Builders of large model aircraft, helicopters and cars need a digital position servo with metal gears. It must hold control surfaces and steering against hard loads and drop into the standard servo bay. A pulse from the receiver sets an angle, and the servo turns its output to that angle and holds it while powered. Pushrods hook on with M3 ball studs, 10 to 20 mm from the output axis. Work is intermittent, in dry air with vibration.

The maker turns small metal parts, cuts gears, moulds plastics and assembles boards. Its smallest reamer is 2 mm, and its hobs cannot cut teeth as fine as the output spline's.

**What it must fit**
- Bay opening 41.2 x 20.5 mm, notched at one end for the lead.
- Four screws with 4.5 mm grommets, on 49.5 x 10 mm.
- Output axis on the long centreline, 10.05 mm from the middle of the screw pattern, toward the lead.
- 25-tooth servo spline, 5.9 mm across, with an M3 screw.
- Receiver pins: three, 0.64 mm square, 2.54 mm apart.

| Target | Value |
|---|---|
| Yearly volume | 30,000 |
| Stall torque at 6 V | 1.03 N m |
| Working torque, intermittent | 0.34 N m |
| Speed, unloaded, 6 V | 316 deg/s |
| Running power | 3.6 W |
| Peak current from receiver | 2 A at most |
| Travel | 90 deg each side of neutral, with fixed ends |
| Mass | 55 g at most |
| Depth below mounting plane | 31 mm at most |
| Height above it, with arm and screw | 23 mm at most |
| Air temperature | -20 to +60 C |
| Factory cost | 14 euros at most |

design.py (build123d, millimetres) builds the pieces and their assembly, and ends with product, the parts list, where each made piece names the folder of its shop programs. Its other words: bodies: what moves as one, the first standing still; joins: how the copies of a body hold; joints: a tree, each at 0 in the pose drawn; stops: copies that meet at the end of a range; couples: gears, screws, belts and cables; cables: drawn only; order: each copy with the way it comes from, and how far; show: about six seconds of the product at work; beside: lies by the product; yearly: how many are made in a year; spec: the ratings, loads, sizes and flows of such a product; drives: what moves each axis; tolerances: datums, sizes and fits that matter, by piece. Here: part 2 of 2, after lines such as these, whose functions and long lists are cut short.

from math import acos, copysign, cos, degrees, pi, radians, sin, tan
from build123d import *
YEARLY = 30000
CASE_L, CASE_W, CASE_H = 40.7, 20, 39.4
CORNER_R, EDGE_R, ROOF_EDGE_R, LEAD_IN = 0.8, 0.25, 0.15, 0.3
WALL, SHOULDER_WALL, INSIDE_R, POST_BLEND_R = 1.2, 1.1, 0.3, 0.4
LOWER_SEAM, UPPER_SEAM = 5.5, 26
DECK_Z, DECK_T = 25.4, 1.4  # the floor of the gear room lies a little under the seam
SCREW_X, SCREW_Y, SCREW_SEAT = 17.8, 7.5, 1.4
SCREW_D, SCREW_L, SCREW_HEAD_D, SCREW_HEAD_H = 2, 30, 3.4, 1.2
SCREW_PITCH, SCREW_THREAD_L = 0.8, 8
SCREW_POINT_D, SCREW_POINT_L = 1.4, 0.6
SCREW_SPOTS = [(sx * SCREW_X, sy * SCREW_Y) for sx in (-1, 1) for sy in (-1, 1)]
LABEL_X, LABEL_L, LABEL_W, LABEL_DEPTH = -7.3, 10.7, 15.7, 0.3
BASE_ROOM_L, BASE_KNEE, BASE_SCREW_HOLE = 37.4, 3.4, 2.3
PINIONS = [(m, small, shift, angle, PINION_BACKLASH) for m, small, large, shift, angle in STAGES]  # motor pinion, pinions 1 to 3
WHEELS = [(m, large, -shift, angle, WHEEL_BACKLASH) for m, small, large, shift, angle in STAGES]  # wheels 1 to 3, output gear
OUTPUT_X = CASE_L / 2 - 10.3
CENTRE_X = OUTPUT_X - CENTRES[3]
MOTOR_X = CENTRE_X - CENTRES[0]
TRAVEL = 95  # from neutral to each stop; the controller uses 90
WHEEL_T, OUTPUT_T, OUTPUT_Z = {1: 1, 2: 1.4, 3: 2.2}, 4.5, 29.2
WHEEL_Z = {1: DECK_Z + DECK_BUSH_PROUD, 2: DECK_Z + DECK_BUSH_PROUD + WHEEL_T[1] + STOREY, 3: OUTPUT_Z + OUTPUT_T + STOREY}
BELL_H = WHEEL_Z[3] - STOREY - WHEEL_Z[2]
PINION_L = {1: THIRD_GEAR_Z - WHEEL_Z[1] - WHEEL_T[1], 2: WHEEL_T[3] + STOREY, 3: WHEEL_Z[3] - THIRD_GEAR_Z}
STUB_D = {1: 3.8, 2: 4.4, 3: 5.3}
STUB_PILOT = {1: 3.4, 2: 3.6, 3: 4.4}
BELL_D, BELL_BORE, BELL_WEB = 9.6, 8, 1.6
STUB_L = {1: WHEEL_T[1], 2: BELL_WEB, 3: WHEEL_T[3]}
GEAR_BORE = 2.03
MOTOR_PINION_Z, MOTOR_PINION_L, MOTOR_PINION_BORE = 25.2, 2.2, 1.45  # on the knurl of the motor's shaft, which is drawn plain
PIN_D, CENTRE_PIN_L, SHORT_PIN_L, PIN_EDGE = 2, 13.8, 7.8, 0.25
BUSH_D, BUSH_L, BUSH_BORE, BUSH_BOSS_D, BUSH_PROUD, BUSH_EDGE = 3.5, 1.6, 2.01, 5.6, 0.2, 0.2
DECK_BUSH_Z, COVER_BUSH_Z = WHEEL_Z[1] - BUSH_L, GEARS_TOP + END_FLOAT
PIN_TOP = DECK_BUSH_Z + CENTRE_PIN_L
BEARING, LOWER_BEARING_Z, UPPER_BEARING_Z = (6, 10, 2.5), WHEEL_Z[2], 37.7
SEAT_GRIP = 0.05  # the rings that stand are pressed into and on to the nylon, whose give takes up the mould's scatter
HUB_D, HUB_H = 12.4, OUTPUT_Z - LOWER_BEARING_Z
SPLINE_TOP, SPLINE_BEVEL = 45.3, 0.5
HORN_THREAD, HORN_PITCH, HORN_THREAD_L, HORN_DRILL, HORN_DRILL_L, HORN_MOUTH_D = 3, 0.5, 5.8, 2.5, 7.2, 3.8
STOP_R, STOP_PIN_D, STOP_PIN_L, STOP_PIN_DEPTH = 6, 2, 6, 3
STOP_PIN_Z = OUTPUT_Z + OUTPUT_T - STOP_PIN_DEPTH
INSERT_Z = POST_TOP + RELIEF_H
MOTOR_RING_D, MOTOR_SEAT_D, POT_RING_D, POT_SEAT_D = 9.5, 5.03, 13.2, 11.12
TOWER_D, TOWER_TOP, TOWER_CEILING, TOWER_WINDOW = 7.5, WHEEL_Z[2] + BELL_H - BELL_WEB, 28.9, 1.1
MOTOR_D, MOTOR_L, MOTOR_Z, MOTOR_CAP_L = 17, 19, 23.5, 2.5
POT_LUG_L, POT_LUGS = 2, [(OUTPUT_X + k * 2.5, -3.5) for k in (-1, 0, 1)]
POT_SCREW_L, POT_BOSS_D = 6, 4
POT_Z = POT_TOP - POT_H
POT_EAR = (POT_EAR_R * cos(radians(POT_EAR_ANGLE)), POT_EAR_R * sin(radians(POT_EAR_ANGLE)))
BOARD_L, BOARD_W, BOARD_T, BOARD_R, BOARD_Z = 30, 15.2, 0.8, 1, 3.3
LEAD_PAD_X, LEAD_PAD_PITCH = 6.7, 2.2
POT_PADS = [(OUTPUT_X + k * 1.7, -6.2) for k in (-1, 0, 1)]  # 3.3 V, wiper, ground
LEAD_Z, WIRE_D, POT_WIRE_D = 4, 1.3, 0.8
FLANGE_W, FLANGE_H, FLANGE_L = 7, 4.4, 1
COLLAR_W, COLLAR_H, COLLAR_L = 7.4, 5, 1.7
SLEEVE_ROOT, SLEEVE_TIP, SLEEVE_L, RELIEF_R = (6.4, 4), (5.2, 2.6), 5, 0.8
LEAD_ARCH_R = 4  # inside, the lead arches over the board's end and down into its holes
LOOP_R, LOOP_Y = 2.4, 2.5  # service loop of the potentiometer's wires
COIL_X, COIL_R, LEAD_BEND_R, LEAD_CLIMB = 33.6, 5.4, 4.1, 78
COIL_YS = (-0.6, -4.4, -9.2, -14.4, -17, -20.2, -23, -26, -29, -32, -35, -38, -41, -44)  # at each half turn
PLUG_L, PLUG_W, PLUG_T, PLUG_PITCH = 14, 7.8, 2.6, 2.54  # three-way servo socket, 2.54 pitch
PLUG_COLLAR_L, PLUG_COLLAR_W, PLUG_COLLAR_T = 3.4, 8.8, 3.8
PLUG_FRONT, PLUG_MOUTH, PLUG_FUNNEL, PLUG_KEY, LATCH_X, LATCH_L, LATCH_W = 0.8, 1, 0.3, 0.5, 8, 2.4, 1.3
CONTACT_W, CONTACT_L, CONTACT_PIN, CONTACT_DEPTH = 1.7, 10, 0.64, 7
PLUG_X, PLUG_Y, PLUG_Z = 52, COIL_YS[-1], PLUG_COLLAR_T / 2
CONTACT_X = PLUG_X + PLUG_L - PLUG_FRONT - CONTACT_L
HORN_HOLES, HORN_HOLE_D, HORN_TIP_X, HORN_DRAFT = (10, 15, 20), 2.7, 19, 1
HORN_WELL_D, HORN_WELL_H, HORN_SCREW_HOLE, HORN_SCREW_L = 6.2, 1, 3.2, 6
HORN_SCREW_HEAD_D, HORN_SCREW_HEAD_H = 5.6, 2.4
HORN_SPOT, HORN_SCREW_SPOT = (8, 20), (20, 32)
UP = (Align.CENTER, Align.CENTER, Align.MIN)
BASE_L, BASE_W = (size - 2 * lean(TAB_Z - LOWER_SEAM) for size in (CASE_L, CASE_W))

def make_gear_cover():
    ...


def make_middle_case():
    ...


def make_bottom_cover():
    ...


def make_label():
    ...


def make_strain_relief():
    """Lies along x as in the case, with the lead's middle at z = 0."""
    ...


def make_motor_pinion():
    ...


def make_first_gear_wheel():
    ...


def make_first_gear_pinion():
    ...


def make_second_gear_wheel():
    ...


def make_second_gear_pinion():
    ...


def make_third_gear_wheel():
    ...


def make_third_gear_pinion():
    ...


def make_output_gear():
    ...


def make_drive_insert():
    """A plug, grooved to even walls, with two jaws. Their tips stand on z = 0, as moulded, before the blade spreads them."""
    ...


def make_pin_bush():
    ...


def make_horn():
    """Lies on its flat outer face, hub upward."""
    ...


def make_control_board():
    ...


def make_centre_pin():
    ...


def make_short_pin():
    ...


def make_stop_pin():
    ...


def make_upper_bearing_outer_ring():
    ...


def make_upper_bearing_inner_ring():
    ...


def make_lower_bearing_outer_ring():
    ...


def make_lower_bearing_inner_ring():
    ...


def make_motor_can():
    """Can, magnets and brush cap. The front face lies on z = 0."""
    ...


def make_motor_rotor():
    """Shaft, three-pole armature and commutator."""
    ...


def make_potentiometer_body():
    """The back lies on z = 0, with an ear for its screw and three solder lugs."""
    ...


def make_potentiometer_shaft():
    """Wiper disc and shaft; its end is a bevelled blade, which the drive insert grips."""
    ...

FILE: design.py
def pan_screw(d, length, head_d, head_h, point_d, point_l):
    with BuildPart() as screw:
        with BuildSketch(Plane.XZ):
            with BuildLine():
                Polyline((0.33 * head_d, head_h), (0, head_h), (0, -length), (point_d / 2, -length), (d / 2, point_l - length), (d / 2, 0), (head_d / 2, 0), (head_d / 2, head_h / 2))
                TangentArc((head_d / 2, head_h / 2), (0.33 * head_d, head_h), tangent=(0, 1))
            make_face()
        revolve(axis=Axis.Z)
        for turn in (0, 90):
            with BuildSketch(Plane.XZ.rotated((0, 0, turn))):
                Polygon((-0.28 * head_d, head_h), (-0.08 * head_d, 0.3 * head_h), (0.08 * head_d, 0.3 * head_h), (0.28 * head_d, head_h), align=None)
            extrude(amount=0.06 * head_d, both=True, mode=Mode.SUBTRACT)
    return screw.part


def make_case_screw():
    return pan_screw(SCREW_D, SCREW_L, SCREW_HEAD_D, SCREW_HEAD_H, SCREW_POINT_D, SCREW_POINT_L)


def make_potentiometer_screw():
    return pan_screw(SCREW_D, POT_SCREW_L, SCREW_HEAD_D, SCREW_HEAD_H, SCREW_POINT_D, SCREW_POINT_L)


def make_horn_screw():
    return pan_screw(HORN_THREAD, HORN_SCREW_L, HORN_SCREW_HEAD_D, HORN_SCREW_HEAD_H, HORN_DRILL, HORN_PITCH)


def make_plug_housing():
    """The wires enter at x = 0, and the mouths face +x."""
    with BuildPart() as plug:
        with BuildSketch(Plane.YZ) as section:
            Rectangle(PLUG_W, PLUG_T)
            chamfer(section.vertices().group_by(Axis.Y)[0], PLUG_KEY)
        extrude(amount=PLUG_L)
        with BuildSketch(Plane.YZ):
            RectangleRounded(PLUG_COLLAR_W, PLUG_COLLAR_T, EDGE_R)
        extrude(amount=PLUG_COLLAR_L)
        with Locations(*[(0, k * PLUG_PITCH, 0) for k in (-1, 0, 1)]):
            Box(PLUG_L - PLUG_FRONT, CONTACT_W, CONTACT_W, align=(Align.MIN, Align.CENTER, Align.CENTER), mode=Mode.SUBTRACT)
            Box(PLUG_L, PLUG_MOUTH, PLUG_MOUTH, align=(Align.MIN, Align.CENTER, Align.CENTER), mode=Mode.SUBTRACT)
            with Locations((LATCH_X, 0, 0)):
                Box(LATCH_L, LATCH_W, PLUG_T, align=UP, mode=Mode.SUBTRACT)
        chamfer([edge for mouth in plug.faces().sort_by(Axis.X)[-1].inner_wires() for edge in mouth.edges()], PLUG_FUNNEL)
    return plug.part


def make_plug_contact():
    with BuildPart() as contact:
        with BuildSketch(Plane.YZ):
            Rectangle(CONTACT_W, CONTACT_W)
        extrude(amount=CONTACT_L)
        with BuildSketch(Plane.YZ.offset(CONTACT_L)):
            Rectangle(CONTACT_PIN, CONTACT_PIN)
        extrude(amount=-CONTACT_DEPTH, mode=Mode.SUBTRACT)
    return contact.part


# ---------------------------------------------------------------- wires

def lead_wire(k):
    """Wire k of the ribbon (1 brown, 0 red, -1 orange), from its pad through the strain relief and the coil to its contact."""
    along, beside, sleeve_end = (1, 0, 0), k * (WIRE_D + 0.02), BASE_L / 2 + COLLAR_L + SLEEVE_L
    middle, bend, climb = COIL_R + WIRE_D / 2 + 0.05, LEAD_BEND_R, radians(LEAD_CLIMB)
    run, rise = bend * sin(climb), bend * (1 - cos(climb))
    inlet, board, crest = BASE_ROOM_L / 2 - FLANGE_L, BOARD_Z + BOARD_T, BOARD_Z + BOARD_T + LEAD_ARCH_R
    fall = acos(1 - (crest - LEAD_Z) / 2 / LEAD_ARCH_R)
    way = [((LEAD_PAD_X, k * LEAD_PAD_PITCH, board), (0, 0, 1)), ((LEAD_PAD_X + LEAD_ARCH_R, k * LEAD_PAD_PITCH, crest), along),
           (((LEAD_PAD_X + LEAD_ARCH_R + inlet) / 2, k * (LEAD_PAD_PITCH + WIRE_D) / 2, (crest + LEAD_Z) / 2), (cos(fall), -0.15 * k, -sin(fall))), ((inlet, k * WIRE_D, LEAD_Z), along),
           ((sleeve_end, k * WIRE_D, LEAD_Z), along), ((sleeve_end + run, beside, LEAD_Z + rise), (cos(climb), 0, sin(climb))),
           ((sleeve_end + 2 * run, beside - 0.2, LEAD_Z + 2 * rise), (1, -0.1, 0))]
    for quarter in range(1, 2 * len(COIL_YS) - 3):
        turn, half = quarter * pi / 2, quarter / 2 - 0.25
        before, after = COIL_YS[int(half)], COIL_YS[int(half) + 1]
        y, drift = before + (after - before) * (half % 1), (after - before) / (pi * COIL_R)
        way.append(((COIL_X + COIL_R * sin(turn), y + 1.04 * beside, middle + COIL_R * cos(turn)), (cos(turn), drift, -sin(turn))))
    way += [((PLUG_X - 4, PLUG_Y + 1.4 * beside, PLUG_Z), along), ((CONTACT_X, PLUG_Y + k * PLUG_PITCH, PLUG_Z), along)]
    return [["case", list(point), list(heading)] for point, heading in way]


def pot_wire(k):
    """From lug k to its pad. The loop lets the board hang beside the case while the potentiometer is screwed in."""
    (lug_x, lug_y), (x, y), z, down = POT_LUGS[k], POT_PADS[k], POT_Z - POT_LUG_L, (0, 0, -1)
    way = [((lug_x, lug_y, z), down), ((lug_x, lug_y + LOOP_R, z - LOOP_R), (0, 1, 0)), ((x, LOOP_Y, z - LOOP_R), (0, 1, 0)),
           ((x, LOOP_Y + LOOP_R, z - 2 * LOOP_R), down), ((x, LOOP_Y, z - 3 * LOOP_R), (0, -1, 0)), ((x, y + LOOP_R, z - 3 * LOOP_R), (0, -1, 0)),
           ((x, y, z - 4 * LOOP_R), down), ((x, y, BOARD_Z + BOARD_T), down)]
    return [["case", list(point), list(heading)] for point, heading in way]


def plastics_screw(length, threaded, grams):
    return {"bought": f"thread-forming screw for plastics {SCREW_D} x {length}, pan head, cross recess PH0", "material": "steel", "finish": "zinc steel", "grams": grams,
            "threads": [{"male": True, "d": SCREW_D, "pitch": -SCREW_PITCH, "from": [0, 0, threaded - length], "to": [0, 0, -length]}]}


def pinion_place(n, x, shoulder_z, wheel_above):
    """Pinion n in its wheel, turned by half a tooth; its shoulder lies at shoulder_z."""
    half_pitch = 180 / PINIONS[n][1]
    if wheel_above:
        return Location((x, 0, shoulder_z - PINION_L[n]), (0, 0, half_pitch))
    return Location((x, 0, shoulder_z + PINION_L[n]), (180, 0, half_pitch))


if __name__ == "__main__":
    case_screw, bush, contact = make_case_screw(), make_pin_bush(), make_plug_contact()
    assembly = Compound(children=[
        Location((0, 0, 0)) * make_middle_case(),  # Middle case-1
        Location((0, 0, 0)) * make_gear_cover(),  # Gear cover-1
        Location((0, 0, 0)) * make_bottom_cover(),  # Bottom cover-1
        Location((LABEL_X, 0, CASE_H - LABEL_DEPTH)) * make_label(),  # Label-1
        *[Location((x, y, SCREW_SEAT), (180, 0, 0)) * case_screw for x, y in SCREW_SPOTS],  # Case screw
        Location((MOTOR_X, 0, MOTOR_Z)) * make_motor_can(),  # Motor can-1
        Location((MOTOR_X, 0, MOTOR_Z)) * make_motor_rotor(),  # Motor rotor-1
        Location((MOTOR_X, 0, MOTOR_PINION_Z), (0, 0, 180 / PINIONS[0][1])) * make_motor_pinion(),  # Motor pinion-1
        Location((CENTRE_X, 0, WHEEL_Z[1])) * make_first_gear_wheel(),  # First gear wheel-1
        pinion_place(1, CENTRE_X, WHEEL_Z[1] + WHEEL_T[1], False) * make_first_gear_pinion(),  # First gear pinion-1
        Location((MOTOR_X, 0, WHEEL_Z[2])) * make_second_gear_wheel(),  # Second gear wheel-1
        pinion_place(2, MOTOR_X, WHEEL_Z[2] + BELL_H, False) * make_second_gear_pinion(),  # Second gear pinion-1
        Location((CENTRE_X, 0, WHEEL_Z[3]), (0, 0, 180)) * make_third_gear_wheel(),  # Third gear wheel-1
        pinion_place(3, CENTRE_X, WHEEL_Z[3], True) * make_third_gear_pinion(),  # Third gear pinion-1
        Location((OUTPUT_X, 0, LOWER_BEARING_Z), (0, 0, 180)) * make_output_gear(),  # Output gear-1
        Location((OUTPUT_X, 0, INSERT_Z)) * make_drive_insert(),  # Drive insert-1
        Location((OUTPUT_X + STOP_R, 0, STOP_PIN_Z)) * make_stop_pin(),  # Stop pin-1
        Location((CENTRE_X, 0, PIN_TOP - CENTRE_PIN_L)) * make_centre_pin(),  # Centre pin-1
        Location((MOTOR_X, 0, PIN_TOP - SHORT_PIN_L)) * make_short_pin(),  # Short pin-1
        *[Location((x, 0, z)) * bush for x, z in ((CENTRE_X, DECK_BUSH_Z), (CENTRE_X, COVER_BUSH_Z), (MOTOR_X, COVER_BUSH_Z))],  # Pin bush
        Location((OUTPUT_X, 0, UPPER_BEARING_Z)) * make_upper_bearing_outer_ring(),  # Upper bearing outer ring-1
        Location((OUTPUT_X, 0, UPPER_BEARING_Z)) * make_upper_bearing_inner_ring(),  # Upper bearing inner ring-1
        Location((OUTPUT_X, 0, LOWER_BEARING_Z)) * make_lower_bearing_outer_ring(),  # Lower bearing outer ring-1
        Location((OUTPUT_X, 0, LOWER_BEARING_Z)) * make_lower_bearing_inner_ring(),  # Lower bearing inner ring-1
        Location((OUTPUT_X, 0, POT_Z)) * make_potentiometer_body(),  # Potentiometer body-1
        Location((OUTPUT_X, 0, POT_Z)) * make_potentiometer_shaft(),  # Potentiometer shaft-1
        Location((OUTPUT_X + POT_EAR[0], POT_EAR[1], POT_Z), (180, 0, 0)) * make_potentiometer_screw(),  # Potentiometer screw-1
        Location((0, 0, BOARD_Z + BOARD_T), (180, 0, 0)) * make_control_board(),  # Control board-1
        Location((0, 0, LEAD_Z)) * make_strain_relief(),  # Strain relief-1
        Location((PLUG_X, PLUG_Y, PLUG_Z)) * make_plug_housing(),  # Plug housing-1
        *[Location((CONTACT_X, PLUG_Y + k * PLUG_PITCH, PLUG_Z)) * contact for k in (1, 0, -1)],  # Plug contact
        Location((*HORN_SPOT, 0)) * make_horn(),  # Horn-1
        Location((*HORN_SCREW_SPOT, HORN_SCREW_HEAD_H), (180, 0, 0)) * make_horn_screw(),  # Horn screw-1
    ])

ABOVE, BELOW = [0, 0, 1], [0, 0, -1]
CASE_PLASTIC = {"material": "PA6-GF30", "finish": "black plastic"}
BRASS = {"material": "brass C360", "finish": "brass"}
TOUGH_STEEL = {"material": "alloy steel 42CrMo4", "finish": "steel"}
RACE_STEEL = {"material": "bearing steel", "finish": "ground steel"}
MOTOR = "brushed DC motor 17 x 19, 6 V, 12400 rpm, stall 0.0074 N m at 1.6 A, knurled shaft 1.5"
POTENTIOMETER = "servo potentiometer 11 mm, 5k linear, flatted shaft"
PLUG = "servo lead plug, 3 crimped socket contacts, 2.54 mm pitch, 6 V 3 A"
BALL_BEARING = "ball bearing MR106 6 x 10 x 2.5, open, radial clearance MC5"
RATED_TORQUE, STALL_TORQUE = 0.34, 1.03
SEAT_POSITION, SEAT_BAND = 0.11, [-SEAT_GRIP, SEAT_GRIP]
GEAR_BODIES = ["motor", "first gear", "second gear", "third gear", "output"]
MESHES = [("Motor pinion-1", "First gear wheel-1"), ("First gear pinion-1", "Second gear wheel-1"), ("Second gear pinion-1", "Third gear wheel-1"), ("Third gear pinion-1", "Output gear-1")]

product = {
    "name": "Digital metal gear servo, standard size",
    "yearly": YEARLY,
    "pieces": {
        "Middle case": {"folder": "middle_case", **CASE_PLASTIC},
        "Gear cover": {"folder": "gear_cover", **CASE_PLASTIC},
        "Bottom cover": {"folder": "bottom_cover", **CASE_PLASTIC},
        "Horn": {"folder": "horn", **CASE_PLASTIC},
        "Label": {"folder": "label", "material": "PET", "finish": "white plastic"},  # self-adhesive; its print is left off
        "Strain relief": {"folder": "strain_relief", "material": "TPE", "finish": "black rubber"},
        "Motor pinion": {"folder": "motor_pinion", **BRASS},
        "First gear wheel": {"folder": "first_gear_wheel", **BRASS},
        "First gear pinion": {"folder": "first_gear_pinion", **TOUGH_STEEL},
        "Second gear wheel": {"folder": "second_gear_wheel", **BRASS},
        "Second gear pinion": {"folder": "second_gear_pinion", **TOUGH_STEEL},
        "Third gear wheel": {"folder": "third_gear_wheel", **TOUGH_STEEL},
        "Third gear pinion": {"folder": "third_gear_pinion", "material": "case-hardening steel 16MnCr5", "finish": "steel"},
        "Output gear": {"folder": "output_gear", "material": "aluminium 7075-T6", "finish": "aluminium"},
        "Drive insert": {"folder": "drive_insert", "material": "acetal (POM)", "finish": "white plastic"},
        "Pin bush": {"folder": "pin_bush", **BRASS},
        "Control board": {"folder": "control_board", "material": "FR4", "finish": "green"},
        "Case screw": plastics_screw(SCREW_L, SCREW_THREAD_L, 0.8),
        "Potentiometer screw": plastics_screw(POT_SCREW_L, POT_SCREW_L, 0.19),
        "Horn screw": {"bought": f"ISO7045 M{HORN_THREAD}x{HORN_SCREW_L}", "finish": "blackened steel"},
        "Motor can": {"bought": MOTOR, "material": "steel", "finish": "zinc steel", "grams": 11.5},
        "Motor rotor": {"bought": MOTOR, "material": "steel", "finish": "copper", "grams": 5},
        "Potentiometer body": {"bought": POTENTIOMETER, "material": "PBT", "finish": "#2c6b4a plastic", "grams": 1},
        "Potentiometer shaft": {"bought": POTENTIOMETER, "material": "brass", "finish": "nickel", "grams": 0.7},
        "Centre pin": {"bought": f"needle roller {PIN_D} x {CENTRE_PIN_L}, hardened and ground, DIN 5402", **RACE_STEEL, "grams": 0.34},
        "Short pin": {"bought": f"needle roller {PIN_D} x {SHORT_PIN_L}, hardened and ground, DIN 5402", **RACE_STEEL, "grams": 0.19},
        "Stop pin": {"bought": f"hardened dowel pin {STOP_PIN_D} p6 x {STOP_PIN_L}, steel, ground", "material": "hardened steel", "finish": "ground steel", "grams": 0.15},
        **{f"{place} bearing {ring} ring": {"bought": BALL_BEARING, **RACE_STEEL, "grams": grams} for place in ("Upper", "Lower") for ring, grams in (("outer", 0.4), ("inner", 0.15))},
        "Plug housing": {"bought": PLUG, "material": "PBT", "finish": "black plastic", "grams": 0.25},
        "Plug contact": {"bought": PLUG, "material": "phosphor bronze", "finish": "gold", "grams": 0.07},
    },
    "bodies": {
        "case": ["Middle case-1"],
        "output": ["Output gear-1", "Stop pin-1", "Drive insert-1", "Upper bearing inner ring-1", "Lower bearing outer ring-1", "Potentiometer shaft-1"],
        "third gear": ["Third gear wheel-1", "Third gear pinion-1"],
        "second gear": ["Second gear wheel-1", "Second gear pinion-1"],
        "first gear": ["First gear wheel-1", "First gear pinion-1"],
        "motor": ["Motor rotor-1", "Motor pinion-1"],
    },
    "joins": [
        *[[f"{n} gear pinion-1", f"{n} gear wheel-1", "press"] for n in ("First", "Second", "Third")],
        ["Motor pinion-1", "Motor rotor-1", "press"],
        ["Stop pin-1", "Output gear-1", "press"],
        ["Drive insert-1", "Output gear-1", "press"],
        ["Upper bearing outer ring-1", "Gear cover-1", "press"], ["Lower bearing inner ring-1", "Middle case-1", "press"],
        ["Pin bush-1", "Middle case-1", "press"], ["Pin bush-2", "Gear cover-1", "press"], ["Pin bush-3", "Gear cover-1", "press"],
        ["Motor can-1", "Middle case-1", "glue"],
        ["Control board-1", "Motor can-1", "solder"],
        ["Label-1", "Gear cover-1", "glue"],
    ],
    "joints": [
        {"name": "output", "type": "hinge", "on": "case", "moves": "output", "at": [OUTPUT_X, 0, UPPER_BEARING_Z], "axis": ABOVE, "range": [-TRAVEL, TRAVEL]},
        *[{"name": body, "type": "hinge", "on": "case", "moves": body, "at": [x, 0, z], "axis": ABOVE} for body, x, z in
          (("third gear", CENTRE_X, WHEEL_Z[3]), ("second gear", MOTOR_X, WHEEL_Z[2] + BELL_H), ("first gear", CENTRE_X, WHEEL_Z[1]), ("motor", MOTOR_X, MOTOR_Z))],
    ],
    "stops": [{"joint": "output", "at": side * TRAVEL, "between": ["Stop pin-1", "Gear cover-1"]} for side in (-1, 1)],
    "couples": [{"follows": GEAR_BODIES[n], "drive": GEAR_BODIES[n + 1], "ratio": -WHEELS[n][1] / PINIONS[n][1], "between": list(MESHES[n])} for n in (3, 2, 1, 0)],
    # Through 0.25 ohm of lead, bridge and shunt the motor stalls at 1.5 A and 6.9 mN m: x 231 x 65% gives 1.03 N m. 12400 rpm / 231, less 6% for friction, gives 302 degrees a second.
    # A third of the stall torque is the working load, in intermittent duty. Flank pressure there, and at stall: steel wheel 3, 680 and 1180 MPa; output gear, 485 and 845.
    "drives": [{"joint": "output", "by": ["Motor can-1", "Motor rotor-1"], "rated": RATED_TORQUE, "peak": STALL_TORQUE, "speed": 302, "brake": False}],
    # Rails: VS, 4.8 to 6 V, 1.5 A at stall and 2 A at most, from the receiver by the red and brown wires; 3.3 V and 10 mA from the board's regulator.
    # Motor: a bridge of four 5 A MOSFETs on VS, interlocked, with forward, reverse, brake and coast; the motor's tags are soldered into the board.
    # Motor current: a shunt under the bridge, to the controller's comparator, which cuts each pulse at 2 A, and to its ADC.
    # After 3 s above 1 A the controller holds the current to 0.5 A, which spares the winding in a jam.
    # Potentiometer: 3.3 V, wiper to the controller's ADC, ground, by three wires.
    # Command: pulses on the orange wire, to the controller's timer. There is no holding brake and no stop button.
    # The controller takes its firmware and the trim of its neutral by test pads that face the bottom cover; no firmware is given here
    # The lead is one flat ribbon, drawn as its three wires
    "cables": [
        *[{"d": WIRE_D, "finish": finish, "through": lead_wire(k)} for k, finish in ((1, "#3b2418 plastic"), (0, "#d8201c plastic"), (-1, "#f08a2c plastic"))],
        *[{"d": POT_WIRE_D, "finish": finish, "through": pot_wire(k)} for k, finish in enumerate(("red plastic", "white plastic", "black plastic"))],
    ],
    "order": [
        {"put": ["Middle case-1"]},
        {"put": ["Pin bush-1"], "from": ABOVE, "travel": 12},
        # The board is wired on the bench first, with both faces free: the lead, which comes with its plug on and is threaded through the relief,
        # and the potentiometer's three wires. It hangs beside the case on these until its step.
        {"put": ["Potentiometer body-1", "Potentiometer shaft-1"], "from": BELOW, "travel": 35},
        {"put": ["Potentiometer screw-1"], "from": BELOW, "travel": 25},
        {"group": "motor", "steps": [{"put": ["Motor can-1", "Motor rotor-1"]}, {"put": ["Motor pinion-1"], "from": ABOVE, "travel": 6}]},
        {"put": ["@motor"], "from": BELOW, "travel": 28},
        # The board goes down on its ribs; only the motor's two tags are soldered in the case, on the open face.
        {"put": ["Control board-1", "Strain relief-1", "Plug housing-1", "Plug contact-1", "Plug contact-2", "Plug contact-3"], "from": BELOW, "travel": 10},
        # Teeth, pins and bearings are greased as they go in
        {"group": "first gear", "steps": [{"put": ["First gear wheel-1"]}, {"put": ["First gear pinion-1"], "from": ABOVE, "travel": 5}]},
        {"put": ["@first gear"], "path": [[0, 0, 1.9], [0, -22, 0]]},
        {"put": ["Centre pin-1", "Short pin-1"], "from": ABOVE, "travel": 14},
        {"put": ["Lower bearing outer ring-1", "Lower bearing inner ring-1"], "from": ABOVE, "travel": 14},
        {"group": "second gear", "steps": [{"put": ["Second gear wheel-1"]}, {"put": ["Second gear pinion-1"], "from": ABOVE, "travel": 5}]},
        {"put": ["@second gear"], "from": ABOVE, "travel": 14},
        {"group": "output", "steps": [{"put": ["Output gear-1"]}, {"put": ["Stop pin-1"], "from": ABOVE, "travel": 18}, {"put": ["Drive insert-1"], "from": BELOW, "travel": 10}]},
        # The potentiometer is set to its middle by its own reading; the output gear goes on with its stop pin toward the cable end.
        {"put": ["@output"], "from": ABOVE, "travel": 14},
        {"group": "third gear", "steps": [{"put": ["Third gear wheel-1"]}, {"put": ["Third gear pinion-1"], "from": BELOW, "travel": 5}]},
        {"put": ["@third gear"], "from": ABOVE, "travel": 18},
        {"group": "cover", "steps": [{"put": ["Gear cover-1"]}, {"put": ["Pin bush-2", "Pin bush-3"], "from": BELOW, "travel": 15},
                                     {"put": ["Upper bearing outer ring-1", "Upper bearing inner ring-1"], "from": BELOW, "travel": 16}]},
        {"put": ["@cover"], "from": ABOVE, "travel": 24},
        # The neutral is trimmed here, by the test pads.
        {"put": ["Bottom cover-1"], "from": BELOW, "travel": 10},
        {"put": [f"Case screw-{n}" for n in (1, 2, 3, 4)], "from": BELOW, "travel": 35},
        {"put": ["Label-1"], "from": ABOVE, "travel": 10},
        {"put": ["Horn-1", "Horn screw-1"], "from": ABOVE, "travel": 10},
    ],
    "beside": ["Horn-1", "Horn screw-1"],  # supplied loose; in use the horn sits on the spline, its screw set with thread lock
    "show": [{"move": {"output": 90}, "seconds": 1}, {"move": {"output": -90}, "seconds": 1.6}, {"move": {"output": 45}, "seconds": 1.2},
             {"move": {"output": -45}, "seconds": 1}, {"move": {"output": 0}, "seconds": 1}],
    "tolerances": {
        **{f"{name} gear wheel": {"features": [{"at": [0, 0, z], "d": STUB_PILOT[n], "position": 0.03}]}
           for n, name, z in ((1, "First", WHEEL_T[1] / 2), (2, "Second", BELL_H - BELL_WEB / 2), (3, "Third", WHEEL_T[3] / 2))},
        **{f"{name} gear pinion": {"datums": [[0, 0, 0], [GEAR_BORE / 2, 0, 1]], "features": [{"at": [0, 0, PINION_L[n] + STUB_L[n] / 2], "d": STUB_D[n], "position": 0.02}]}
           for n, name in enumerate(("First", "Second", "Third"), 1)},
        "Output gear": {"features": [{"at": [-STOP_R, 0, HUB_H + OUTPUT_T - STOP_PIN_DEPTH / 2], "d": STOP_PIN_D, "size": "H6"}]},
        # Each moulding's seats are placed from its seam and its centre bush; a new mould's core pins are corrected from the first shots.
        "Middle case": {"datums": [[0, WALL / 2 - CASE_W / 2, UPPER_SEAM], [CENTRE_X + BUSH_D / 2, 0, DECK_Z - 0.5]],
                        "features": [{"at": [MOTOR_X, 0, TOWER_TOP - 1], "d": PIN_D, "position": SEAT_POSITION},
                                     {"at": [MOTOR_X, 0, MOTOR_Z + 1], "d": MOTOR_SEAT_D, "position": SEAT_POSITION},
                                     {"at": [OUTPUT_X, 0, LOWER_BEARING_Z + 1], "d": BEARING[0] + SEAT_GRIP, "size": SEAT_BAND, "position": SEAT_POSITION}]},
        "Gear cover": {"datums": [[0, WALL / 2 - CASE_W / 2, UPPER_SEAM], [CENTRE_X + BUSH_D / 2, 0, COVER_BUSH_Z + 1]],
                       "features": [{"at": [MOTOR_X, 0, COVER_BUSH_Z + 1], "d": BUSH_D, "position": SEAT_POSITION},
                                    {"at": [OUTPUT_X, 0, UPPER_BEARING_Z + 1], "d": BEARING[1] - SEAT_GRIP, "size": SEAT_BAND, "position": SEAT_POSITION}]},
    },
    "spec": {"grams": 49, "volts": 6, "watts": 3.6, "celsius": [-20, 60], "loads": [
        # At stall, with the link on the horn's innermost hole; its pull is taken at the end of the spline
        {"joint": "output", "newton_metres": STALL_TORQUE},
        {"on": "Output gear-1", "newtons": 1000 * STALL_TORQUE / HORN_HOLES[0], "way": [0, 1, 0], "at": [OUTPUT_X, 0, SPLINE_TOP]}]},
}
